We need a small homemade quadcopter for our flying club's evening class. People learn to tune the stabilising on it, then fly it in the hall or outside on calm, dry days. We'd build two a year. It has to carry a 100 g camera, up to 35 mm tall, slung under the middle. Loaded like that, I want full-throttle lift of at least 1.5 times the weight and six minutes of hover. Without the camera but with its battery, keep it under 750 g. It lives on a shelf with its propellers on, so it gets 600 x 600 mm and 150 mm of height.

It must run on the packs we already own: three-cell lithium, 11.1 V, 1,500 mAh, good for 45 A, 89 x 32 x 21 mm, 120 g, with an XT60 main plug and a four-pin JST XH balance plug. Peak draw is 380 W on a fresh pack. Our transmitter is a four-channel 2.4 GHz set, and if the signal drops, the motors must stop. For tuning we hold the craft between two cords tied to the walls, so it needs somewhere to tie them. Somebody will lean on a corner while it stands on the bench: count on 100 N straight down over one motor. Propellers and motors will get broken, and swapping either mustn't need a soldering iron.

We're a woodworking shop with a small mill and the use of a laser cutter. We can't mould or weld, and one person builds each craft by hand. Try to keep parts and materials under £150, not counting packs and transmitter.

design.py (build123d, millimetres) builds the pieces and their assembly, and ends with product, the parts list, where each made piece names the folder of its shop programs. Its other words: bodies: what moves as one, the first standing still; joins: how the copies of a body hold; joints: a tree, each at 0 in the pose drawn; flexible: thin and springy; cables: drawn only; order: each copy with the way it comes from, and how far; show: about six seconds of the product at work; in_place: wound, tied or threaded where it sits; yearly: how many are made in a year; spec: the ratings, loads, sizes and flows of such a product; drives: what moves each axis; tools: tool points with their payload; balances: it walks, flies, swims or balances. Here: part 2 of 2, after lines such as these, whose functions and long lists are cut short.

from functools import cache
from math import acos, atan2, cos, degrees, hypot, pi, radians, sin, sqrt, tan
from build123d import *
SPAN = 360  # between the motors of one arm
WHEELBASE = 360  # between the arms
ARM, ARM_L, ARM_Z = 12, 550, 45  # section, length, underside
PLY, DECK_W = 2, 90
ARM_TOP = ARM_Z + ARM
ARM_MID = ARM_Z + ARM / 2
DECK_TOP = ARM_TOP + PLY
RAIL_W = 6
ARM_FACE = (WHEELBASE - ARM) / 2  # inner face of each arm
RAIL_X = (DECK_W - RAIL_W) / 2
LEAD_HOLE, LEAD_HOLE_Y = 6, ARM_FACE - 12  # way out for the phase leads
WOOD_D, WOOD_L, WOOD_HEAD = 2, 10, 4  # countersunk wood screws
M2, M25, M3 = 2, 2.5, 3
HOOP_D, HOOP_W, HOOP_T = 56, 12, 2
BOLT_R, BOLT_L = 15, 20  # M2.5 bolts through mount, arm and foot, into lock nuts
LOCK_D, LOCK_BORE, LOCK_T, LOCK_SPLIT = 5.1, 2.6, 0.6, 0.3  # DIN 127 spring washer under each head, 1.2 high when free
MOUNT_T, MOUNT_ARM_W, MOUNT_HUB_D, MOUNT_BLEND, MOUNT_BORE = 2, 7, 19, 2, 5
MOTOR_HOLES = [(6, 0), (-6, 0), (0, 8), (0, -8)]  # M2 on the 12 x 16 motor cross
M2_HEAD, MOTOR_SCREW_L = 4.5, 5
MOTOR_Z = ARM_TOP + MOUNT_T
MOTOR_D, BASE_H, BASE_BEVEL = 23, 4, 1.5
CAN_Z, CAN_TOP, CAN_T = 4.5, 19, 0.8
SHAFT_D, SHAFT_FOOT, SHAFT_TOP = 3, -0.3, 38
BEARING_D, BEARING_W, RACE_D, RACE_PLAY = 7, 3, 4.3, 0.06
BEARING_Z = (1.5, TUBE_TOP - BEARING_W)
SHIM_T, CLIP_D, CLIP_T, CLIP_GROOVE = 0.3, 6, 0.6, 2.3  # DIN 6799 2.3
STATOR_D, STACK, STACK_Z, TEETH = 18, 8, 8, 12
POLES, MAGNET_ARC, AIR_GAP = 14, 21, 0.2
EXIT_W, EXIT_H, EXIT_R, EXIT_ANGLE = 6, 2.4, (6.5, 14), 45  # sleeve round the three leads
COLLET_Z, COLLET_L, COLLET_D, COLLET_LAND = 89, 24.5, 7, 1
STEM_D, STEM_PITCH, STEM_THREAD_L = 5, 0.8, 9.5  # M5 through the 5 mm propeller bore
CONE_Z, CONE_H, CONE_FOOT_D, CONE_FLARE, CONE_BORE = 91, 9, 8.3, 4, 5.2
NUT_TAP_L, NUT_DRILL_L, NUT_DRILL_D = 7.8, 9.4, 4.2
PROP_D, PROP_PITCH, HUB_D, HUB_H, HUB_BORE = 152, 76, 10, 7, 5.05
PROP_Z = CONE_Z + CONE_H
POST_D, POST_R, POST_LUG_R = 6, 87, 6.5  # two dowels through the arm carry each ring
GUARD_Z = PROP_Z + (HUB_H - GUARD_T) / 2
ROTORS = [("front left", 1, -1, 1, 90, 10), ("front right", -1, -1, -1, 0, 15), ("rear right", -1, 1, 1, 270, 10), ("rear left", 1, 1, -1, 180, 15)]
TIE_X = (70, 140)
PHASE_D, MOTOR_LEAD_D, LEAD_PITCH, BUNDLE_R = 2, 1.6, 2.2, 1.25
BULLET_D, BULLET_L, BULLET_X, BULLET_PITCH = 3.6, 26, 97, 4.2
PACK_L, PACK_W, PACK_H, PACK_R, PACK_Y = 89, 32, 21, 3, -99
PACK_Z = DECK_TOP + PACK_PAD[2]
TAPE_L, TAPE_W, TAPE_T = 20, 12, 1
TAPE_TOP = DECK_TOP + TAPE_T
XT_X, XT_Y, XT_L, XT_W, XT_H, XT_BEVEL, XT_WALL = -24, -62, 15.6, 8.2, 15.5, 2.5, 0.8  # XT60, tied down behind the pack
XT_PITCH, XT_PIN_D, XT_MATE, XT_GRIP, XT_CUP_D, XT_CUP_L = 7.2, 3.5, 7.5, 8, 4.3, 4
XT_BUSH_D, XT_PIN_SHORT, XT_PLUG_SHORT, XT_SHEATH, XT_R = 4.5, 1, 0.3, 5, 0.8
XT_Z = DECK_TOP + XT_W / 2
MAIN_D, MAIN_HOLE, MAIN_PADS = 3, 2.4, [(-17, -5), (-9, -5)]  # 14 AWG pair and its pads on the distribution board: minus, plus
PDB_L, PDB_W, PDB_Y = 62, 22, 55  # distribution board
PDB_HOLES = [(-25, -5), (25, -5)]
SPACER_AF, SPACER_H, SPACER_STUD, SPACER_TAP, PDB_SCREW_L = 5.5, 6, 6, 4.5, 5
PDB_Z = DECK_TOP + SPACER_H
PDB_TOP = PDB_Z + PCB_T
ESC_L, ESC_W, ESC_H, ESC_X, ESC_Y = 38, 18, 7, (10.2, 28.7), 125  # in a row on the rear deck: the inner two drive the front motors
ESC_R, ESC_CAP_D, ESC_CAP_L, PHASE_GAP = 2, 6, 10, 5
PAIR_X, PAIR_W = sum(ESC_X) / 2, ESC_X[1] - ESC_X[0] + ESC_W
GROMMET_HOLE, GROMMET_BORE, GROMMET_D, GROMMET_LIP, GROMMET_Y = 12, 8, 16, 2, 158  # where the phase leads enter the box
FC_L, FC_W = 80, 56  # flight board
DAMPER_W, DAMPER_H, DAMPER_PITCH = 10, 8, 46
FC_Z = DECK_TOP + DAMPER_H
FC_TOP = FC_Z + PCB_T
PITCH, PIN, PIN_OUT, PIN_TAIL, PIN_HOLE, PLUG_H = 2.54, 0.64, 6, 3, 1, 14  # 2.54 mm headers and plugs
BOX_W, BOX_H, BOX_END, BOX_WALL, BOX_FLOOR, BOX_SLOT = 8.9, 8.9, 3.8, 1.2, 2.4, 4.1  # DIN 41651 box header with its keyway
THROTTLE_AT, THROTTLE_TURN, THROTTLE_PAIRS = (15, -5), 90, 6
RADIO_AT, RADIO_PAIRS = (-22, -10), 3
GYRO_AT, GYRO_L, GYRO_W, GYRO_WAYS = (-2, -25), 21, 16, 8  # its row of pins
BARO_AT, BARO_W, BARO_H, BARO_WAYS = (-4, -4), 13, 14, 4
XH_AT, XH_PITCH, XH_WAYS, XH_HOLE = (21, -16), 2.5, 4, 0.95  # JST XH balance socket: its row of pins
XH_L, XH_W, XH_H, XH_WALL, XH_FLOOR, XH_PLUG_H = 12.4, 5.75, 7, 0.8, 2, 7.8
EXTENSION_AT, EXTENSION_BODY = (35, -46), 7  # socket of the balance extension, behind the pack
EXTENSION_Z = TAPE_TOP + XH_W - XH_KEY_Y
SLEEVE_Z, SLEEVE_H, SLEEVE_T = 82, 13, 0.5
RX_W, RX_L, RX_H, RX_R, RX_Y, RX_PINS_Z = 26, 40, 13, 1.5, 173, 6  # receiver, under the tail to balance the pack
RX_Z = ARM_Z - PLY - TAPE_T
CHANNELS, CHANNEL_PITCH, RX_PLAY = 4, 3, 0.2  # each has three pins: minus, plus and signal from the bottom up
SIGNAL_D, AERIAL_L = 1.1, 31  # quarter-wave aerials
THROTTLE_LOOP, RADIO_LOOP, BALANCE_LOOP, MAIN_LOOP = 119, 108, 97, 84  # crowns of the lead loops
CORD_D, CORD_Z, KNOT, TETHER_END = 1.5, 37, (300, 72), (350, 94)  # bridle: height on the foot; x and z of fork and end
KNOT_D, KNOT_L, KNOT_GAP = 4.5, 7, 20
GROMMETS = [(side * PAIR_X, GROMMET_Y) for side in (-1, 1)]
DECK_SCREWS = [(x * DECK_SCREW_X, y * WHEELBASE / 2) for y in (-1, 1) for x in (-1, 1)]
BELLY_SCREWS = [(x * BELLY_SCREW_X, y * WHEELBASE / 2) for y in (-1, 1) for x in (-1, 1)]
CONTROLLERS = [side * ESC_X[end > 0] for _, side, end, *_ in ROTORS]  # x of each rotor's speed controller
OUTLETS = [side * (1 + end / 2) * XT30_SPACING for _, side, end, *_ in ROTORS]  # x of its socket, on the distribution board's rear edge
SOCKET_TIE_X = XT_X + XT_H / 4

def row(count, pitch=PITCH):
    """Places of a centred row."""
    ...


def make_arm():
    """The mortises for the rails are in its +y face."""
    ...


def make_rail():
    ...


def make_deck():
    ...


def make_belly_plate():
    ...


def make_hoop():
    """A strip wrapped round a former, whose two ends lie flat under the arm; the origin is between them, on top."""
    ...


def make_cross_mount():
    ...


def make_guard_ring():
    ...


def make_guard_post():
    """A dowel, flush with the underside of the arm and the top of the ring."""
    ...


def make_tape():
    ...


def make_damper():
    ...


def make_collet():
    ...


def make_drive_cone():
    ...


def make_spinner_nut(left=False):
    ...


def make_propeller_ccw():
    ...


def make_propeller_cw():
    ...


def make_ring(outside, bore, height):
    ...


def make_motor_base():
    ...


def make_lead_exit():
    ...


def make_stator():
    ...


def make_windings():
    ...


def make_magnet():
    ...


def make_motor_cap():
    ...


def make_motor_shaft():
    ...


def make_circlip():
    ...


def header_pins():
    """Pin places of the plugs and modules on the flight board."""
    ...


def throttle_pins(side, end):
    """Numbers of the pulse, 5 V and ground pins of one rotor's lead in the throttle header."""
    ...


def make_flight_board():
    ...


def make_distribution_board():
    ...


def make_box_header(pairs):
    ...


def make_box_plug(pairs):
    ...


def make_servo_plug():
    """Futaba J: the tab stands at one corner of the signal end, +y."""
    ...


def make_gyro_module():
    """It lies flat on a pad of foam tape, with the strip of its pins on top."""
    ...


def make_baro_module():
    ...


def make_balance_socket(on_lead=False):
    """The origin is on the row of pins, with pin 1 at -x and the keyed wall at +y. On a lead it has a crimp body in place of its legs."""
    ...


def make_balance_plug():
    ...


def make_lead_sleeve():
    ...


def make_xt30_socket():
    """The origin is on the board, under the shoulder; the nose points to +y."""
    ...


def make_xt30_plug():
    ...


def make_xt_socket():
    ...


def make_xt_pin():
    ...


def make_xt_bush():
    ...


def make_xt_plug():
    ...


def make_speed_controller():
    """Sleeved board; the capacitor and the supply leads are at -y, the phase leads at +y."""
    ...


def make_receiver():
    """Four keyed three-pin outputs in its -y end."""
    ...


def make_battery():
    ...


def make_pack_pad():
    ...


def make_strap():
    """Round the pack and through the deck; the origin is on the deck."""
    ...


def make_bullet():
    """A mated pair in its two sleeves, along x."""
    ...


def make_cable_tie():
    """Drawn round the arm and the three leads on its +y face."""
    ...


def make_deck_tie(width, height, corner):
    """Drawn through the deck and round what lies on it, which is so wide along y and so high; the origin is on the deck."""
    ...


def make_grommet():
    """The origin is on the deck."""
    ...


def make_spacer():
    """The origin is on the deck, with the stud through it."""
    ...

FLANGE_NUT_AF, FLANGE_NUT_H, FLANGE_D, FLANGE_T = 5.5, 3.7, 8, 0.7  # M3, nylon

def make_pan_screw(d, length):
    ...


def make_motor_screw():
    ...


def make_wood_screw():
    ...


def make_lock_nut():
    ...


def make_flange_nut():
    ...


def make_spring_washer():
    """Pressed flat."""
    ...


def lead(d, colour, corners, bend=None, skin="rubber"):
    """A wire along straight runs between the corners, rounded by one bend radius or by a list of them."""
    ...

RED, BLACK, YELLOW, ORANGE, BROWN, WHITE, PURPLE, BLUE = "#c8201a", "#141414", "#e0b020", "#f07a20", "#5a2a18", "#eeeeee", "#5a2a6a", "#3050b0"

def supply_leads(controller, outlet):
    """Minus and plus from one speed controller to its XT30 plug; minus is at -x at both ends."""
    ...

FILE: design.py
def phase_leads(side, end):
    """From one speed controller down a grommet, along the box, out through the rail and along the arm to its motor."""
    on_arm = lambda x, gap, z: (side * x, end * (ARM_FACE - gap), z)
    close, proud, slant = PHASE_D / 2 + 0.1, BULLET_D / 2, cos(radians(EXIT_ANGLE))
    start, high, inside = ESC_Y + ESC_L / 2, TAPE_TOP + ESC_H - ESC_R, RAIL_X - 2 * RAIL_W
    leads = []
    for k, colour in zip((-1, 0, 1), (BLACK, YELLOW, RED)):
        x, tied, spread = ESC_X[end > 0] + k * PHASE_GAP, ARM_MID + k * LEAD_PITCH, ARM_MID + k * BULLET_PITCH
        gx, gy = PAIR_X + end * LEAD_PITCH * cos(k * pi / 3), GROMMET_Y + end * LEAD_PITCH * sin(k * pi / 3)  # its place in the ring of six
        aside, above = BUNDLE_R * cos(2 * k * pi / 3), BUNDLE_R * sin(2 * k * pi / 3)  # and in the bundle of three
        hy, hz, low = end * LEAD_HOLE_Y - aside, ARM_MID + above, ARM_Z + 4 + k * LEAD_PITCH
        box = [(side * inside, GROMMET_Y - 50, low), (side * inside, 40 - LEAD_HOLE_Y, low), (side * (inside - aside), hy, hz)] if end < 0 else [(side * (inside + 3), hy, hz)]
        leads.append(lead(PHASE_D, BLACK, [(side * x, start, high), (side * x, start + 3.5, high), (side * gx, gy, high), (side * gx, gy, low), *box, (side * (RAIL_X + RAIL_W), hy, hz),
                                           on_arm(TIE_X[0] - 7, close, tied), on_arm(TIE_X[0] + 3, close, tied),
                                           on_arm(BULLET_X - BULLET_L / 2 - 3, proud, spread), on_arm(BULLET_X - BULLET_L / 2, proud, spread)], bend=3.1 * PHASE_D))
        across = k * (MOTOR_LEAD_D + 0.2)
        at_exit = lambda r: (side * (SPAN / 2 - (r - across) * slant), end * (WHEELBASE / 2 - (r + across) * slant), MOTOR_Z + BASE_H - EXIT_H / 2)
        leads.append(lead(MOTOR_LEAD_D, colour, [at_exit(EXIT_R[1]), at_exit(EXIT_R[1] + 6 + 1.5 * k), on_arm(TIE_X[1] + 7 - k, close, tied), on_arm(TIE_X[1] - 8, close, tied),
                                                 on_arm(BULLET_X + BULLET_L / 2 + 5, proud, spread), on_arm(BULLET_X + BULLET_L / 2, proud, spread)]))
    return leads


def throttle_leads(side, end, controller):
    """Pulse, 5 V and ground, from the throttle plug over the loop and the distribution board to one speed controller."""
    pins, start, low = header_pins()["J1"], ESC_Y - ESC_L / 2, TAPE_TOP + ESC_H - ESC_R
    leads = []
    for k, number, colour in zip((-1, 0, 1), throttle_pins(side, end), (ORANGE, RED, BROWN)):
        (x, y), flat = pins[number - 1], controller + 1.3 * k
        crown, lean, over = THROTTLE_LOOP - 3 + 2 * end - (side + 1) - abs(k), 2 + side + 0.4 * k, PDB_TOP + 11 + end
        leads.append(lead(SIGNAL_D, colour, [
            (x, y, FC_TOP + BOX_FLOOR + PLUG_H), (x, y, SLEEVE_Z + SLEEVE_H + 3), (x + lean, y - 2, crown), (x + lean + 3, y + 22 + 4 * end, crown),
            (x, FC_W / 2 + 2 * end, over), (x, PDB_Y - 5, over), (flat, start - 17, over), (flat, start - 4, low), (flat, start, low)], bend=[8] * 6 + [4]))
    return leads


def radio_leads():
    """Ground, 5 V and four channels, round the rail to the receiver. The first channel's plug carries the supply; the other three have their signal only."""
    plug, edge = PIN_OUT - RX_L / 2 - PLUG_H, -DECK_W / 2
    ways = [(0, -1), (0, 0), *((channel, 1) for channel in range(CHANNELS))]
    leads = []
    for (x, y), (channel, level), colour in zip(header_pins()["J2"], ways, (BLACK, RED, WHITE, PURPLE, WHITE, BLACK)):
        u, v = (x - RADIO_AT[0]) / PITCH, (y - RADIO_AT[1]) / PITCH
        end_y, end_z = RX_Y + row(CHANNELS, CHANNEL_PITCH)[channel], RX_Z - RX_PINS_Z - level * PITCH
        crown, off, lane = RADIO_LOOP - 3 - 1.5 * v, 3.5 - 1.5 * v, edge + 10 - 1.4 * channel
        leads.append(lead(SIGNAL_D, colour, [
            (x, y, FC_TOP + BOX_FLOOR + PLUG_H), (x, y, RADIO_LOOP - 18), (x - 4 + 2 * u, y + 1, crown), (x + 3 + 2 * u, RADIO_AT[1] + 22 - 1.5 * v, crown),
            (x - 4, FC_W / 2 + 4 - 1.5 * v, FC_TOP + off), (edge - off, PDB_Y + 24 + 8 * u, DECK_TOP + off + 2), (edge - off, ESC_Y + 7 + 4 * u, RX_Z - off - 1),
            (lane, RX_Y - RX_W / 2, end_z), (lane, end_y, end_z), (plug, end_y, end_z)], bend=[8] * 6 + [4] * 2))
    return leads


def main_leads():
    """The pack's own pair to its plug, and the craft's pair from the socket, in an arch clear of the flight board, to the distribution board."""
    back, plug, left = PACK_Y + PACK_W / 2, XT_X + XT_H + XT_GRIP, -DECK_W / 2
    leads = []
    for k, colour, (x, y) in zip((-1, 1), (BLACK, RED), MAIN_PADS):
        pole, out, low = XT_Y + k * XT_PITCH / 2, PACK_L / 2 - 6 + 1.7 * k, PACK_Z + 5
        leads.append(lead(MAIN_D, colour, [(out, back, low), (out, back + 13 + 1.7 * k, low), (plug + 18, XT_Y - 3 + 1.7 * k, low + 5), (plug + 7, pole, XT_Z), (plug, pole, XT_Z)], bend=3.1 * MAIN_D))
        leads.append(lead(MAIN_D, colour, [(XT_X - XT_CUP_L, pole, XT_Z), (left + 2 + 1.5 * k, pole, XT_Z), (left - 9 + 1.7 * k, XT_Y + 14, MAIN_LOOP - 11 - k), (left + 3 + 1.7 * k, FC_W / 2 - 1.7 * k, MAIN_LOOP),
                                           (x, PDB_Y + y - 1.5 * k + 2, MAIN_LOOP + 2 * k), (x, PDB_Y + y, PDB_TOP + 4), (x, PDB_Y + y, PDB_TOP)], bend=[10, 20, 20, 12, 12]))
    return leads


def balance_leads():
    """The pack's own four cores to its plug, and the extension from its socket to the flight board."""
    back, plug, tail = PACK_Y + PACK_W / 2, EXTENSION_AT[1] - XH_FLOOR - XH_PLUG_H, EXTENSION_AT[1] + EXTENSION_BODY
    high, leads = PACK_Z + PACK_H - 4, []
    for u, colour in zip(row(XH_WAYS, XH_PITCH), (BLACK, BLUE, WHITE, RED)):
        x, close = EXTENSION_AT[0] + u, EXTENSION_AT[0] + 2 + u / 2
        leads.append(lead(SIGNAL_D, colour, [(close, back, high), (close, plug - 9, high), (x, plug - 4.5, EXTENSION_Z), (x, plug, EXTENSION_Z)]))
        leads.append(lead(SIGNAL_D, colour, [(x, tail, EXTENSION_Z), (x, tail + 4, EXTENSION_Z), (close, tail + 3, BALANCE_LOOP), (XH_AT[0] + u, XH_AT[1], BALANCE_LOOP - 5),
                                             (XH_AT[0] + u, XH_AT[1], FC_TOP + XH_FLOOR + XH_PLUG_H)], bend=[3.6, 7, 5]))
    return leads


def aerials():
    """Two wires in a V, at right angles to each other."""
    x, z, reach = RX_L / 2, RX_Z - RX_PINS_Z, AERIAL_L * cos(pi / 4)
    return [lead(SIGNAL_D, "#9a9a9a", [(x, RX_Y + y, z), (x + 2, RX_Y + y, z), (x + reach, RX_Y + y + way * reach, z)]) for way, y in ((-1, -5), (1, 5))]


def tether(side):
    """A bridle hitched round the two feet on this side, and the start of the tuning cord from its fork."""
    band = SPAN / 2 + sqrt((HOOP_D / 2) ** 2 - (CORD_Z - HOOP_D / 2) ** 2) - HOOP_T / 2
    fork, r, w = (side * KNOT[0], 0, KNOT[1]), 3.2 * CORD_D, HOOP_W / 2 + 2.5
    anchor = (side * TETHER_END[0], 0, TETHER_END[1])
    knot = lambda start, toward, gap=0: lead(KNOT_D, "white", [Vector(start) + (Vector(toward) - Vector(start)).normalized() * s for s in (gap, gap + KNOT_L)], skin="cord")
    cords = [lead(CORD_D, "white", [fork, anchor], skin="cord"), knot(fork, anchor), knot(fork, anchor, KNOT_GAP)]
    for end in (-1, 1):
        at = lambda x, y, z=0: (side * (band + x), end * (WHEELBASE / 2 + y), CORD_Z + z)
        cords += [lead(CORD_D, "white", [at(2, 1 - w, -1.5), at(-r, -w, -1), at(-r, w), at(r, w), at(r, -w - 3, 1), fork], skin="cord"), knot(at(r, -w, 1), fork)]
    return cords


# ================================================================ assembly
if __name__ == "__main__":
    arm, rail, hoop, mount, tape = make_arm(), make_rail(), make_hoop(), make_cross_mount(), make_tape()
    collet, cone, spinner, left_spinner = make_collet(), make_drive_cone(), make_spinner_nut(), make_spinner_nut(left=True)
    cw, ccw = make_propeller_cw(), make_propeller_ccw()
    base, lead_exit, stator, windings = make_motor_base(), make_lead_exit(), make_stator(), make_windings()
    cap, shaft, magnet, circlip = make_motor_cap(), make_motor_shaft(), make_magnet(), make_circlip()
    can, shim = make_ring(MOTOR_D, MOTOR_D - 2 * CAN_T, CAN_TOP - CAN_Z), make_ring(RACE_D, SHAFT_D, SHIM_T)
    outer_ring, inner_ring = make_ring(BEARING_D, RACE_D + RACE_PLAY, BEARING_W), make_ring(RACE_D, SHAFT_D, BEARING_W)
    esc, bullet, tie, spacer, damper, grommet = make_speed_controller(), make_bullet(), make_cable_tie(), make_spacer(), make_damper(), make_grommet()
    controller_tie = make_deck_tie(PAIR_W, TAPE_T + ESC_H, ESC_R)
    xt_pin, xt_bush, xt30_socket, xt30_plug = make_xt_pin(), make_xt_bush(), make_xt30_socket(), make_xt30_plug()
    servo_plug, balance_plug = make_servo_plug(), make_balance_plug()
    wood_screw, motor_screw, bolt, board_screw = make_wood_screw(), make_motor_screw(), make_pan_screw(M25, BOLT_L), make_pan_screw(M3, PDB_SCREW_L)
    spring_washer, lock_nut, flange_nut = make_spring_washer(), make_lock_nut(), make_flange_nut()
    guard_ring, guard_post = make_guard_ring(), make_guard_post()

    down = Rot(180, 0, 0)
    axes = [Pos(side * SPAN / 2, end * WHEELBASE / 2, 0) for _, side, end, *_ in ROTORS]
    motors = [axis * Pos(0, 0, MOTOR_Z) * Rot(0, 0, rotor[4]) for axis, rotor in zip(axes, ROTORS)]
    blades = [axis * Pos(0, 0, PROP_Z) * Rot(0, 0, rotor[5]) for axis, rotor in zip(axes, ROTORS)]
    bolts = [axis * Pos(x, 0, 0) for axis in axes for x in (-BOLT_R, BOLT_R)]
    spacers = [Pos(x, PDB_Y + y, 0) for x, y in PDB_HOLES]
    outlets = [Pos(x, PDB_Y + PDB_W / 2, PDB_TOP) for x in OUTLETS]
    inlet = Pos(XT_X, XT_Y, XT_Z) * Rot(0, 90, 0)
    extension = Pos(*EXTENSION_AT, EXTENSION_Z) * Rot(90, 0, 0)
    throttle_header = Pos(*THROTTLE_AT, FC_TOP) * Rot(0, 0, THROTTLE_TURN)
    receiver = Pos(0, RX_Y, RX_Z) * down * Rot(0, 0, -90)

    assembly = Compound(children=[
        Pos(0, 0, ARM_TOP) * make_deck(),  # Deck-1
        Pos(0, -WHEELBASE / 2, ARM_MID) * arm,  # Front arm-1
        Pos(0, WHEELBASE / 2, ARM_MID) * Rot(0, 0, 180) * arm,  # Rear arm-1
        *[Pos(x, 0, ARM_MID) * rail for x in (-RAIL_X, RAIL_X)],  # Rail
        Pos(0, 0, ARM_Z - PLY) * make_belly_plate(),  # Belly plate-1
        *[Pos(x, y, DECK_TOP) * wood_screw for x, y in DECK_SCREWS],  # Deck screw
        *[Pos(x, y, ARM_Z - PLY) * down * wood_screw for x, y in BELLY_SCREWS],  # Belly screw
        *[axis * Pos(0, 0, ARM_Z) * hoop for axis in axes[:2]],  # Front foot
        *[axis * Pos(0, 0, ARM_Z) * hoop for axis in axes[2:]],  # Rear foot
        *[at * Pos(0, 0, -MOUNT_T) * mount for at in motors],  # Cross mount
        *[at * Pos(x, y, -MOUNT_T) * down * motor_screw for at in motors for x, y in MOTOR_HOLES],  # Motor screw
        *[at * Pos(0, 0, MOTOR_Z + LOCK_T) * bolt for at in bolts],  # Mount bolt
        *[at * Pos(0, 0, MOTOR_Z) * spring_washer for at in bolts],  # Spring washer
        *[at * Pos(0, 0, ARM_Z - HOOP_T) * down * lock_nut for at in bolts],  # Lock nut
        *[axis * Pos(x, 0, ARM_Z) * guard_post for axis in axes for x in (-POST_R, POST_R)],  # Guard post
        *[axis * Pos(0, 0, GUARD_Z) * guard_ring for axis in axes],  # Guard ring
        *[at * base for at in motors],  # Motor base
        *[at * lead_exit for at in motors],  # Motor lead exit
        *[at * stator for at in motors],  # Motor stator
        *[at * windings for at in motors],  # Motor windings
        *[at * Pos(0, 0, z) * outer_ring for at in motors for z in BEARING_Z],  # Bearing outer ring
        *[at * Pos(0, 0, z) * inner_ring for at in motors for z in BEARING_Z],  # Bearing inner ring
        *[at * shaft for at in motors],  # Motor shaft
        *[at * Pos(0, 0, BEARING_Z[0] - SHIM_T) * shim for at in motors],  # Thrust washer
        *[at * Pos(0, 0, BEARING_Z[0] - SHIM_T - CLIP_T) * circlip for at in motors],  # Circlip
        *[at * cap for at in motors],  # Motor cap
        *[at * Pos(0, 0, CAN_Z) * can for at in motors],  # Motor can
        *[at * Location((0, 0, STACK_Z), (0, 0, k * 360 / POLES)) * magnet for at in motors for k in range(POLES)],  # Magnet
        *[axis * Pos(0, 0, COLLET_Z) * collet for axis in axes[0::2]],  # Collet
        *[axis * Pos(0, 0, COLLET_Z) * collet for axis in axes[1::2]],  # Left collet
        *[axis * Pos(0, 0, CONE_Z) * cone for axis in axes],  # Drive cone
        *[at * ccw for at in blades[0::2]],  # Anticlockwise propeller
        *[at * cw for at in blades[1::2]],  # Clockwise propeller
        *[at * Pos(0, 0, HUB_H) * Rot(0, 0, 90) * spinner for at in blades[0::2]],  # Spinner nut
        *[at * Pos(0, 0, HUB_H) * Rot(0, 0, 90) * left_spinner for at in blades[1::2]],  # Left spinner nut
        *[Pos(x, ESC_Y, TAPE_TOP) * esc for x in CONTROLLERS],  # Speed controller
        *[Pos(x, ESC_Y, DECK_TOP) * tape for x in CONTROLLERS],  # Foam tape
        Pos(*EXTENSION_AT, DECK_TOP) * tape,  # Foam tape-5
        Pos(0, RX_Y, RX_Z) * Rot(0, 0, 90) * tape,  # Foam tape-6
        Pos(GYRO_AT[0], GYRO_AT[1] + GYRO_W - (PITCH + TAPE_W) / 2, FC_TOP) * Rot(0, 0, 90) * tape,  # Foam tape-7
        *[Pos(side * PAIR_X, ESC_Y, DECK_TOP) * Rot(0, 0, 90) * controller_tie for side in (-1, 1)],  # Controller tie
        Pos(0, PDB_Y, PDB_Z) * make_distribution_board(),  # Distribution board-1
        *[at * xt30_socket for at in outlets],  # Supply socket
        *[at * xt30_plug for at in outlets],  # Supply plug
        *[at * Pos(0, 0, DECK_TOP) * spacer for at in spacers],  # Spacer
        *[at * Pos(0, 0, ARM_TOP) * down * flange_nut for at in spacers],  # Spacer nut
        *[at * Pos(0, 0, PDB_TOP) * board_screw for at in spacers],  # Spacer screw
        inlet * make_xt_socket(),  # Battery socket-1
        inlet * Pos(0, 0, XT_H) * make_xt_plug(),  # Battery plug-1
        *[inlet * Pos(0, y, 0) * xt_pin for y in row(2, XT_PITCH)],  # Contact pin
        *[inlet * Pos(0, y, XT_H) * xt_bush for y in row(2, XT_PITCH)],  # Contact bush
        Pos(SOCKET_TIE_X, XT_Y, DECK_TOP) * make_deck_tie(XT_L, XT_W, XT_R),  # Socket tie-1
        *[Pos(side * BULLET_X, end * (ARM_FACE - BULLET_D / 2), ARM_MID + z) * bullet for _, side, end, *_ in ROTORS for z in row(3, BULLET_PITCH)],  # Bullet connector
        *[Pos(side * x, end * WHEELBASE / 2, ARM_MID) * Rot(0, 0, 90 + 90 * end) * tie for _, side, end, *_ in ROTORS for x in TIE_X],  # Cable tie
        *[Pos(x, y, DECK_TOP) * grommet for x, y in GROMMETS],  # Grommet
        *[Pos(x, y, DECK_TOP) * damper for x in row(2, DAMPER_PITCH) for y in row(2, DAMPER_PITCH)],  # Foam damper
        Pos(0, 0, FC_Z) * make_flight_board(),  # Flight board-1
        Pos(*GYRO_AT, FC_TOP) * make_gyro_module(),  # Gyro module-1
        Pos(*BARO_AT, FC_TOP) * make_baro_module(),  # Barometer module-1
        throttle_header * make_box_header(THROTTLE_PAIRS),  # Throttle header-1
        throttle_header * Pos(0, 0, BOX_FLOOR) * make_box_plug(THROTTLE_PAIRS),  # Throttle plug-1
        Pos(*THROTTLE_AT, SLEEVE_Z) * make_lead_sleeve(),  # Lead sleeve-1
        Pos(*RADIO_AT, FC_TOP) * make_box_header(RADIO_PAIRS),  # Radio header-1
        Pos(*RADIO_AT, FC_TOP + BOX_FLOOR) * make_box_plug(RADIO_PAIRS),  # Radio plug-1
        receiver * make_receiver(),  # Receiver-1
        *[receiver * Pos(x, PIN_OUT - RX_L / 2, RX_PINS_Z) * Rot(90, 0, 0) * servo_plug for x in row(CHANNELS, CHANNEL_PITCH)],  # Servo plug
        Pos(*XH_AT, FC_TOP) * make_balance_socket(),  # Balance socket-1
        Pos(*XH_AT, FC_TOP + XH_FLOOR) * balance_plug,  # Balance plug-1
        extension * make_balance_socket(on_lead=True),  # Extension socket-1
        extension * Pos(0, 0, XH_FLOOR) * balance_plug,  # Balance plug-2
        Pos(0, PACK_Y, DECK_TOP) * make_pack_pad(),  # Grip pad-1
        Pos(0, PACK_Y, PACK_Z) * make_battery(),  # Battery-1
        Pos(0, PACK_Y, DECK_TOP) * make_strap(),  # Battery strap-1
    ])


# ================================================================ product
def copies(name, count, first=1):
    return [f"{name}-{k}" for k in range(first, first + count)]


def of_rotor(name, number, each=1):
    return copies(name, each, number * each + 1)


def motor_fixed(n):
    return [f"Motor {part}-{n + 1}" for part in ("base", "lead exit", "stator", "windings")] + of_rotor("Bearing outer ring", n, 2)


def motor_turning(n):
    return [f"{part}-{n + 1}" for part in ("Motor shaft", "Motor cap", "Motor can", "Thrust washer", "Circlip")] + of_rotor("Bearing inner ring", n, 2) + of_rotor("Magnet", n, POLES)


def motor_part(material, finish, grams, **more):
    return {"bought": "brushless outrunner motor 1808, 1600 KV, 11.1 V, 8 A 100 W peak, shaft 3", "material": material, "finish": finish, "grams": grams, **more}


def adapter_part(part, grams, **more):
    return {"bought": f"{part} of a collet propeller adapter, 3 mm shaft to M5", "material": "aluminium", "finish": "aluminium", "grams": grams, **more}


def thread(male, d, pitch, start, stop):
    return {"male": male, "d": d, "pitch": pitch, "from": list(start), "to": list(stop)}


def put(names, way=None, travel=30):
    return {"put": names, "from": way, "travel": travel} if way else {"put": names}


def throttle(seconds, rpm, roll=0, pitch=0, yaw=0):
    for name, side, end, sense, *_ in ROTORS:
        turned[name] = round(turned.get(name, 0) + sense * rpm * (1 + roll * side + pitch * end + yaw * sense) * 6 * seconds / 50)
    return {"move": dict(turned), "seconds": seconds, "steady": True}


turned = {}
UP, DOWN, AHEAD, AFT = [0, 0, 1], [0, 0, -1], [0, -1, 0], [0, 1, 0]
FRONT_PAINT, REAR_PAINT, ORANGE_ANODISE = "#d39c0c paint", "#c4281c paint", "#d4601a anodised"
PROPELLERS = ["Anticlockwise propeller-1", "Clockwise propeller-1", "Anticlockwise propeller-2", "Clockwise propeller-2"]
COLLETS = ["Collet-1", "Left collet-1", "Collet-2", "Left collet-2"]
SPINNERS = ["Spinner nut-1", "Left spinner nut-1", "Spinner nut-2", "Left spinner nut-2"]
STEM_THREAD = thread(True, STEM_D, STEM_PITCH, (0, 0, COLLET_L - STEM_THREAD_L), (0, 0, COLLET_L))
NUT_THREAD = thread(False, STEM_D, STEM_PITCH, (0, 0, 0), (0, 0, NUT_TAP_L))
ARMS = ["Front arm-1", "Front arm-1", "Rear arm-1", "Rear arm-1"]
FEET = copies("Front foot", 2) + copies("Rear foot", 2)
STICKS = ["Front arm-1", "Rear arm-1", "Rail-1", "Rail-2"]
TAPED = [*copies("Speed controller", 4), "Extension socket-1"]
ON_FLIGHT_BOARD = ["Throttle header-1", "Radio header-1", "Balance socket-1", "Gyro module-1", "Barometer module-1"]

product = {
    "name": "Homemade H-frame quadcopter",
    "yearly": 2,
    "pieces": {
        "Deck": {"folder": "deck", "material": "plywood", "finish": FRONT_PAINT},
        "Belly plate": {"folder": "belly_plate", "material": "plywood", "finish": FRONT_PAINT},
        "Front arm": {"folder": "arm", "material": "spruce", "finish": FRONT_PAINT},
        "Rear arm": {"folder": "arm", "material": "spruce", "finish": REAR_PAINT},
        "Rail": {"folder": "rail", "material": "spruce", "finish": REAR_PAINT},
        "Front foot": {"folder": "hoop", "material": "aluminium 5052-H32", "finish": "#a8962e paint"},
        "Rear foot": {"folder": "hoop", "material": "aluminium 5052-H32", "finish": "#a85c4c paint"},
        "Cross mount": {"folder": "cross_mount", "material": "aluminium 6061-T6", "finish": ORANGE_ANODISE},
        "Guard ring": {"folder": "guard_ring", "material": "plywood", "finish": "#eeeeee paint"},
        "Guard post": {"bought": "beech dowel 6 x 60", "material": "beech", "finish": "#eeeeee paint", "grams": 1.2},
        "Foam tape": {"folder": "foam_tape", "material": "foam", "finish": "dark grey foam"},
        "Foam damper": {"folder": "foam_damper", "material": "foam", "finish": "light grey foam"},
        "Flight board": {"folder": "flight_board", "material": "FR4", "finish": "blue plastic"},
        "Distribution board": {"folder": "distribution_board", "material": "FR4", "finish": "blue plastic"},
        "Motor base": motor_part("aluminium", ORANGE_ANODISE, 3.8, threads=[thread(False, M2, 0.4, (x, y, 0), (x, y, BASE_H)) for x, y in MOTOR_HOLES]),
        "Motor lead exit": motor_part("polyolefin", "black rubber", 0.1),
        "Motor stator": motor_part("electrical steel", "grey steel", 6.9),
        "Motor windings": motor_part("copper", "copper", 2.7),
        "Bearing outer ring": motor_part("bearing steel", "steel", 0.2),
        "Bearing inner ring": motor_part("bearing steel", "steel", 0.12),
        "Motor shaft": motor_part("stainless steel", "steel", 2.1),
        "Thrust washer": motor_part("brass", "brass", 0.02),
        "Circlip": motor_part("spring steel", "blackened steel", 0.08),
        "Motor cap": motor_part("aluminium", ORANGE_ANODISE, 2.6),
        "Motor can": motor_part("steel", "chrome", 6.2),
        "Magnet": motor_part("neodymium", "nickel", 0.33),
        # Clockwise rotors have left-hand threads, so that the drag of each propeller tightens its nut.
        "Collet": adapter_part("right-hand collet", 1.3, threads=[STEM_THREAD]),
        "Left collet": adapter_part("left-hand collet", 1.3, threads=[{**STEM_THREAD, "left": True}]),
        "Drive cone": adapter_part("serrated drive cone", 1),
        "Spinner nut": adapter_part("right-hand spinner nut", 1.8, threads=[NUT_THREAD]),
        "Left spinner nut": adapter_part("left-hand spinner nut", 1.8, threads=[{**NUT_THREAD, "left": True}]),
        "Clockwise propeller": {"bought": "propeller 6 x 3, clockwise, bore 5", "material": "PC", "finish": "#14c070 plastic", "grams": 2.8},
        "Anticlockwise propeller": {"bought": "propeller 6 x 3, anticlockwise, bore 5", "material": "PC", "finish": "#14c070 plastic", "grams": 2.8},
        "Speed controller": {"bought": "brushless multirotor speed controller 12 A, 2-3S, with 5 V 1 A regulator, low-voltage cut-off disabled", "material": "sleeved circuit board", "finish": "#3a1418 plastic", "grams": 12},
        "Battery": {"bought": "lithium polymer flight pack 3S 11.1 V 1500 mAh 30C", "material": "pouch cells in PVC", "finish": "#10289a plastic", "grams": 120},
        "Battery strap": {"bought": "hook-and-loop battery strap 16 x 150", "material": "fabric", "finish": "black fabric", "grams": 2, "flexible": True},
        "Grip pad": {"bought": "self-adhesive hook-and-loop tape 25 x 70, both halves", "material": "fabric", "finish": "black fabric", "grams": 1.2},
        "Battery socket": {"bought": "XT60 connector, male, sheathed, 60 A", "material": "PA6", "finish": "black plastic", "grams": 1.6},
        "Contact pin": {"bought": "XT60 connector, male, sheathed, 60 A", "material": "brass", "finish": "gold", "grams": 1.1},
        "Battery plug": {"bought": "XT60 connector, female, 60 A", "material": "PA6", "finish": "black plastic", "grams": 1.3},
        "Contact bush": {"bought": "XT60 connector, female, 60 A", "material": "brass", "finish": "gold", "grams": 1},
        "Supply socket": {"bought": "XT30PW-F connector, female, right-angle for boards, 15 A", "material": "PA6 and brass", "finish": "black plastic", "grams": 1.1},
        "Supply plug": {"bought": "XT30U-M connector, male, 15 A", "material": "PA6 and brass", "finish": "black plastic", "grams": 0.8},
        "Extension socket": {"bought": "JST XH in-line socket, 4 ways, on a 3S balance extension lead 100 mm", "material": "PA6", "finish": "white plastic", "grams": 0.6},
        "Balance socket": {"bought": "JST XH socket B4B-XH-A", "material": "PA6", "finish": "white plastic", "grams": 0.3},
        "Balance plug": {"bought": "JST XH plug XHP-4", "material": "PA6", "finish": "white plastic", "grams": 0.3},
        "Bullet connector": {"bought": "bullet connector pair 2 mm, 20 A, sleeved", "material": "brass", "finish": "black rubber", "grams": 0.5},
        "Cable tie": {"bought": "cable tie 2.5 x 100, nylon, 80 N", "material": "pa66", "finish": "natural white nylon", "grams": 0.3, "flexible": True},
        "Socket tie": {"bought": "cable tie 2.5 x 100, nylon, 80 N", "material": "pa66", "finish": "natural white nylon", "grams": 0.3, "flexible": True},
        "Controller tie": {"bought": "cable tie 2.5 x 160, nylon, 80 N", "material": "pa66", "finish": "natural white nylon", "grams": 0.4, "flexible": True},
        "Grommet": {"bought": "rubber grommet for a 12 mm hole, 12 x 8, 2 mm panel", "material": "rubber", "finish": "black rubber", "grams": 0.95, "flexible": True},
        "Gyro module": {"bought": "MPU-6050 gyroscope and accelerometer module GY-521, 5 V", "material": "FR4", "finish": "#1c50c8 plastic", "grams": 2},
        "Barometer module": {"bought": "BMP180 barometer module GY-68, 5 V, upright", "material": "FR4", "finish": "#1c50e0 plastic", "grams": 1},
        "Throttle header": {"bought": "box header 2x6, 2.54 mm pitch, straight, with keyway", "material": "PBT and brass", "finish": "black plastic", "grams": 1.4},
        "Throttle plug": {"bought": "crimp plug 2x6, 2.54 mm pitch, with centre key", "material": "PA6 and brass", "finish": "black plastic", "grams": 1.4},
        "Radio header": {"bought": "box header 2x3, 2.54 mm pitch, straight, with keyway", "material": "PBT and brass", "finish": "black plastic", "grams": 0.9},
        "Radio plug": {"bought": "crimp plug 2x3, 2.54 mm pitch, with centre key", "material": "PA6 and brass", "finish": "black plastic", "grams": 0.7},
        "Servo plug": {"bought": "servo plug 1x3, Futaba J, 2.54 mm pitch, keyed", "material": "PA6 and brass", "finish": "black plastic", "grams": 0.35},
        "Lead sleeve": {"bought": "adhesive-lined heat-shrink sleeve 19/6, 13 long", "material": "polyolefin", "finish": "#b4bc14 plastic", "grams": 0.3, "flexible": True},
        "Receiver": {"bought": "radio control receiver 2.4 GHz, 4 channels, 5 V, with failsafe", "material": "ABS", "finish": "black plastic", "grams": 14},
        "Spacer": {"bought": "male-female hexagon standoff M3 x 6 + 6, 5.5 across flats, nylon", "material": "PA6", "finish": "black plastic", "grams": 0.2,
                   "threads": [thread(True, M3, 0.5, (0, 0, 0), (0, 0, -SPACER_STUD)), thread(False, M3, 0.5, (0, 0, SPACER_H), (0, 0, SPACER_H - SPACER_TAP))]},
        "Spacer nut": {"bought": "hexagon flange nut M3, nylon", "material": "PA6", "finish": "black plastic", "grams": 0.1,
                       "threads": [thread(False, M3, 0.5, (0, 0, 0), (0, 0, FLANGE_NUT_H))]},
        "Spring washer": {"bought": "spring lock washer M2.5, DIN 127 B, 2.6 x 5.1 x 0.6", "material": "zinc steel", "finish": "zinc steel", "grams": 0.07},
        "Deck screw": {"bought": f"WOOD {WOOD_D}x{WOOD_L}"},
        "Belly screw": {"bought": f"WOOD {WOOD_D}x{WOOD_L}"},
        "Motor screw": {"bought": f"ISO10642 M2x{MOTOR_SCREW_L}"},
        "Mount bolt": {"bought": f"ISO7045 M2.5x{BOLT_L}"},
        "Lock nut": {"bought": "ISO10511 M2.5"},
        "Spacer screw": {"bought": f"ISO7045 M3x{PDB_SCREW_L}"},
    },
    "bodies": {
        "frame": ["Deck-1"],
        **{f"{name} rotor": [*motor_turning(n), COLLETS[n], f"Drive cone-{n + 1}", PROPELLERS[n], SPINNERS[n]] for n, (name, *_) in enumerate(ROTORS)},
    },
    # The mount bolts get 0.15 N m, 300 N: under 2 MPa on the spruce under each tab, and their spring washers follow the wood as it dries.
    "joins": [
        *[[rail_name, arm_name, "glue"] for rail_name in STICKS[2:] for arm_name in STICKS[:2]],
        *[[plate, stick, "glue"] for plate in ("Deck-1", "Belly plate-1") for stick in STICKS],
        *[[tape_name, other, "glue"] for tape_name, unit in zip(copies("Foam tape", 5), TAPED) for other in ("Deck-1", unit)],
        ["Foam tape-6", "Belly plate-1", "glue"], ["Foam tape-6", "Receiver-1", "glue"],
        ["Foam tape-7", "Flight board-1", "glue"], ["Foam tape-7", "Gyro module-1", "glue"],
        *[[name, other, "glue"] for name in copies("Foam damper", 4) for other in ("Deck-1", "Flight board-1")],
        ["Grip pad-1", "Deck-1", "glue"], ["Grip pad-1", "Battery-1", "glue"],
        # No screw crosses the slits: the spinner nut, at 0.5 N m, draws the four jaws into the cone, and they hold 0.3 N m and 200 N
        *[[name, f"Motor shaft-{n}", "clamp"] for n, name in enumerate(COLLETS, 1)],
        *[[name, other, "glue"] for n in range(4) for name in of_rotor("Guard post", n, 2) for other in (ARMS[n], f"Guard ring-{n + 1}")],
        *[[name, ARMS[n], "tie"] for n in range(4) for name in of_rotor("Cable tie", n, 2)],
        *[[f"Controller tie-{1 + (side > 0)}", f"Speed controller-{n}", "tie"] for n, (_, side, *_) in enumerate(ROTORS, 1)],
        *[[name, "Deck-1", "tie"] for name in (*copies("Controller tie", 2), "Socket tie-1")], ["Socket tie-1", "Battery socket-1", "tie"],
        *[[name, "Flight board-1", "solder"] for name in ON_FLIGHT_BOARD],
        *[[name, "Distribution board-1", "solder"] for name in copies("Supply socket", 4)],
        *[[f"Contact bush-{n}", f"Contact pin-{n}", "press"] for n in (1, 2)],
        *[[f"Supply plug-{n}", f"Supply socket-{n}", "press"] for n in range(1, 5)],
        *[[name, "Receiver-1", "press"] for name in copies("Servo plug", CHANNELS)],
        ["Throttle plug-1", "Throttle header-1", "press"], ["Radio plug-1", "Radio header-1", "press"],
        ["Balance plug-1", "Balance socket-1", "press"], ["Balance plug-2", "Extension socket-1", "press"],
        ["Lead sleeve-1", "Throttle plug-1", "glue"],
        # The strap is drawn tight and closed by its hook-and-loop lap, not knotted
        ["Battery strap-1", "Battery-1", "tie"], ["Battery strap-1", "Deck-1", "tie"],
    ],
    "joints": [{"name": name, "type": "hinge", "on": "frame", "moves": f"{name} rotor", "at": [side * SPAN / 2, end * WHEELBASE / 2, MOTOR_Z + STACK_Z + STACK / 2], "axis": UP}
               for name, side, end, *_ in ROTORS],
    # Direct drive: 1600 rpm a volt is 6 mN m an ampere above the 0.3 A of idling, at 5.5 A rated and 8 A peak; the winding has 0.36 ohm.
    # Hover: 10,100 rpm, 3.2 A, 1.9 N. Full throttle on 11.1 V: 14,250 rpm, 6.1 A, 3.7 N, which for four, less 5% lost on the longer arms, is twice the weight.
    # Full throttle on a charged pack that doesn't sag: 15,850 rpm, 7.5 A, 0.043 N m, 4.6 N. The wash cools the motor.
    "drives": [{"joint": name, "by": [f"Motor stator-{n + 1}", f"Motor can-{n + 1}"], "rated": 0.031, "peak": 0.046, "speed": 85500, "brake": False}
               for n, (name, *_) in enumerate(ROTORS)],
    # A payload is strapped under the middle cross of the belly plate.
    "tools": [{"on": "Belly plate-1", "at": [0, 0, ARM_Z - PLY], "payload_kg": 0.1}],
    "balances": True,
    # 11.1 V, 30 A peak: pack (45 A) -> its own lead and XT60 plug -> socket behind the pack -> 14 AWG pair -> distribution board -> an XT30 and an 18 AWG pair to each 12 A speed controller.
    #   Nothing stops one rotor alone: the feeds have no fuses and the controllers no cut-off. The pack comes out to be charged on a balance charger.
    # Motors, 7.5 A peak each: speed controller -> three black 20 AWG leads -> bullet connectors -> the motor's three leads.
    #   The controller senses the rotor from the idle phase; there are no encoders or brakes. It lies in the open air and loses 0.2 W in hover, 1.1 W at full throttle.
    # 5 V, 1 A: regulator of the front left speed controller -> its throttle lead -> flight board J1 -> processor, gyro, barometer, buzzer; J2 -> receiver.
    # Throttle pulses: flight board J1 -> a three-core lead to each speed controller, all four crimped into one keyed plug. Sticks: receiver -> four servo plugs -> six cores -> J2.
    # Cell voltages: the pack's balance plug -> extension -> J3 -> dividers -> processor. It sounds the buzzer at 3.5 V a cell, and from 3.2 V lowers all four throttles together.
    #   J3 leaves the lead's minus open, so no motor current returns by it.
    # Stop: disarming or loss of signal ends the pulses and the controllers cut the motors; the XT60 is the hard disconnect. A ring guards each propeller from the side only.
    "cables": [
        *[wire for controller, outlet in zip(CONTROLLERS, OUTLETS) for wire in supply_leads(controller, outlet)],
        *[wire for _, side, end, *_ in ROTORS for wire in phase_leads(side, end)],
        *[wire for (_, side, end, *_), controller in zip(ROTORS, CONTROLLERS) for wire in throttle_leads(side, end, controller)],
        *radio_leads(), *main_leads(), *balance_leads(), *aerials(), *tether(-1), *tether(1),
    ],

    # Every plug is soldered or crimped to its leads on the bench, and so is the 14 AWG pair to the distribution board.
    "order": [
        put(["Front arm-1"]),
        put(copies("Rail", 2), AFT),
        put(["Rear arm-1"], AFT),
        put(["Deck-1"], UP),
        put(copies("Deck screw", 4), UP),
        put(copies("Grommet", 2), UP),
        put(copies("Spacer", 2), UP),
        put(copies("Spacer nut", 2), DOWN),
        put(["Belly plate-1"], DOWN),
        put(copies("Belly screw", 4), DOWN),
        put(copies("Guard post", 8), UP),
        put(copies("Guard ring", 4), UP),  # motors and propellers pass through them
        *[step for n in range(4) for step in (
            {"group": f"motor {n + 1}", "steps": [put(motor_fixed(n) + motor_turning(n)), put([f"Cross mount-{n + 1}"], DOWN), put(of_rotor("Motor screw", n, 4), DOWN)]},
            put([f"@motor {n + 1}"], UP),
            put(of_rotor("Spring washer", n, 2), UP, 50), put(of_rotor("Mount bolt", n, 2), UP, 50),  # each washer comes captive on its bolt
            put([FEET[n]], DOWN), put(of_rotor("Lock nut", n, 2), DOWN, 8))],  # a 5 mm spanner holds each nut from the open side of the hoop
        {"group": "power board", "steps": [put(["Distribution board-1"]), put(copies("Supply socket", 4), UP)]},
        put(["@power board"], UP),
        put(copies("Spacer screw", 2), UP),
        put(["Battery socket-1", *copies("Contact pin", 2)], UP),
        put(copies("Foam tape", 5), UP),
        put(TAPED, UP),
        put(["Foam tape-6"], DOWN),
        put(["Receiver-1"], DOWN),
        put(copies("Supply plug", 4), AFT, 8),
        put(copies("Bullet connector", 6), AFT),
        put(copies("Bullet connector", 6, 7), AHEAD),
        {"put": [*copies("Cable tie", 8), *copies("Controller tie", 2), "Socket tie-1"], "in_place": "tied"},
        put(copies("Foam damper", 4), UP),
        {"group": "controller", "steps": [put(["Flight board-1"]), put(["Foam tape-7"], UP), put(ON_FLIGHT_BOARD, UP)]},
        put(["@controller"], UP),
        put(copies("Servo plug", CHANNELS), [-1, 0, 0], 15),
        put(["Throttle plug-1", "Radio plug-1", "Balance plug-1"], UP),
        put(["Lead sleeve-1"], UP),  # threaded on the leads before the plug goes on, then slid down and shrunk
        put(["Grip pad-1"], UP),
        put(["Battery-1"], UP),
        {"put": ["Battery strap-1"], "in_place": "tied"},
        put(COLLETS, UP),
        put(copies("Drive cone", 4), UP),
        put(PROPELLERS, UP),
        put(SPINNERS, UP),
        put(["Balance plug-2"], AHEAD, 8),
        put(["Battery plug-1", *copies("Contact bush", 2)], [1, 0, 0], 12),
    ],
    "show": [throttle(0.8, 4000), throttle(1.2, 9000), throttle(1, 9000, roll=0.3), throttle(1, 9000, pitch=0.3), throttle(1, 9000, yaw=0.3), throttle(1, 5000)],
    # The loads are full thrust on a motor, and a hand that leans on one corner.
    "spec": {"grams": 725, "volts": 11.1, "watts": 380,
             "loads": [{"on": "Cross mount-1", "newtons": 5, "way": UP}, {"on": "Cross mount-1", "newtons": 100, "way": DOWN}]},
}
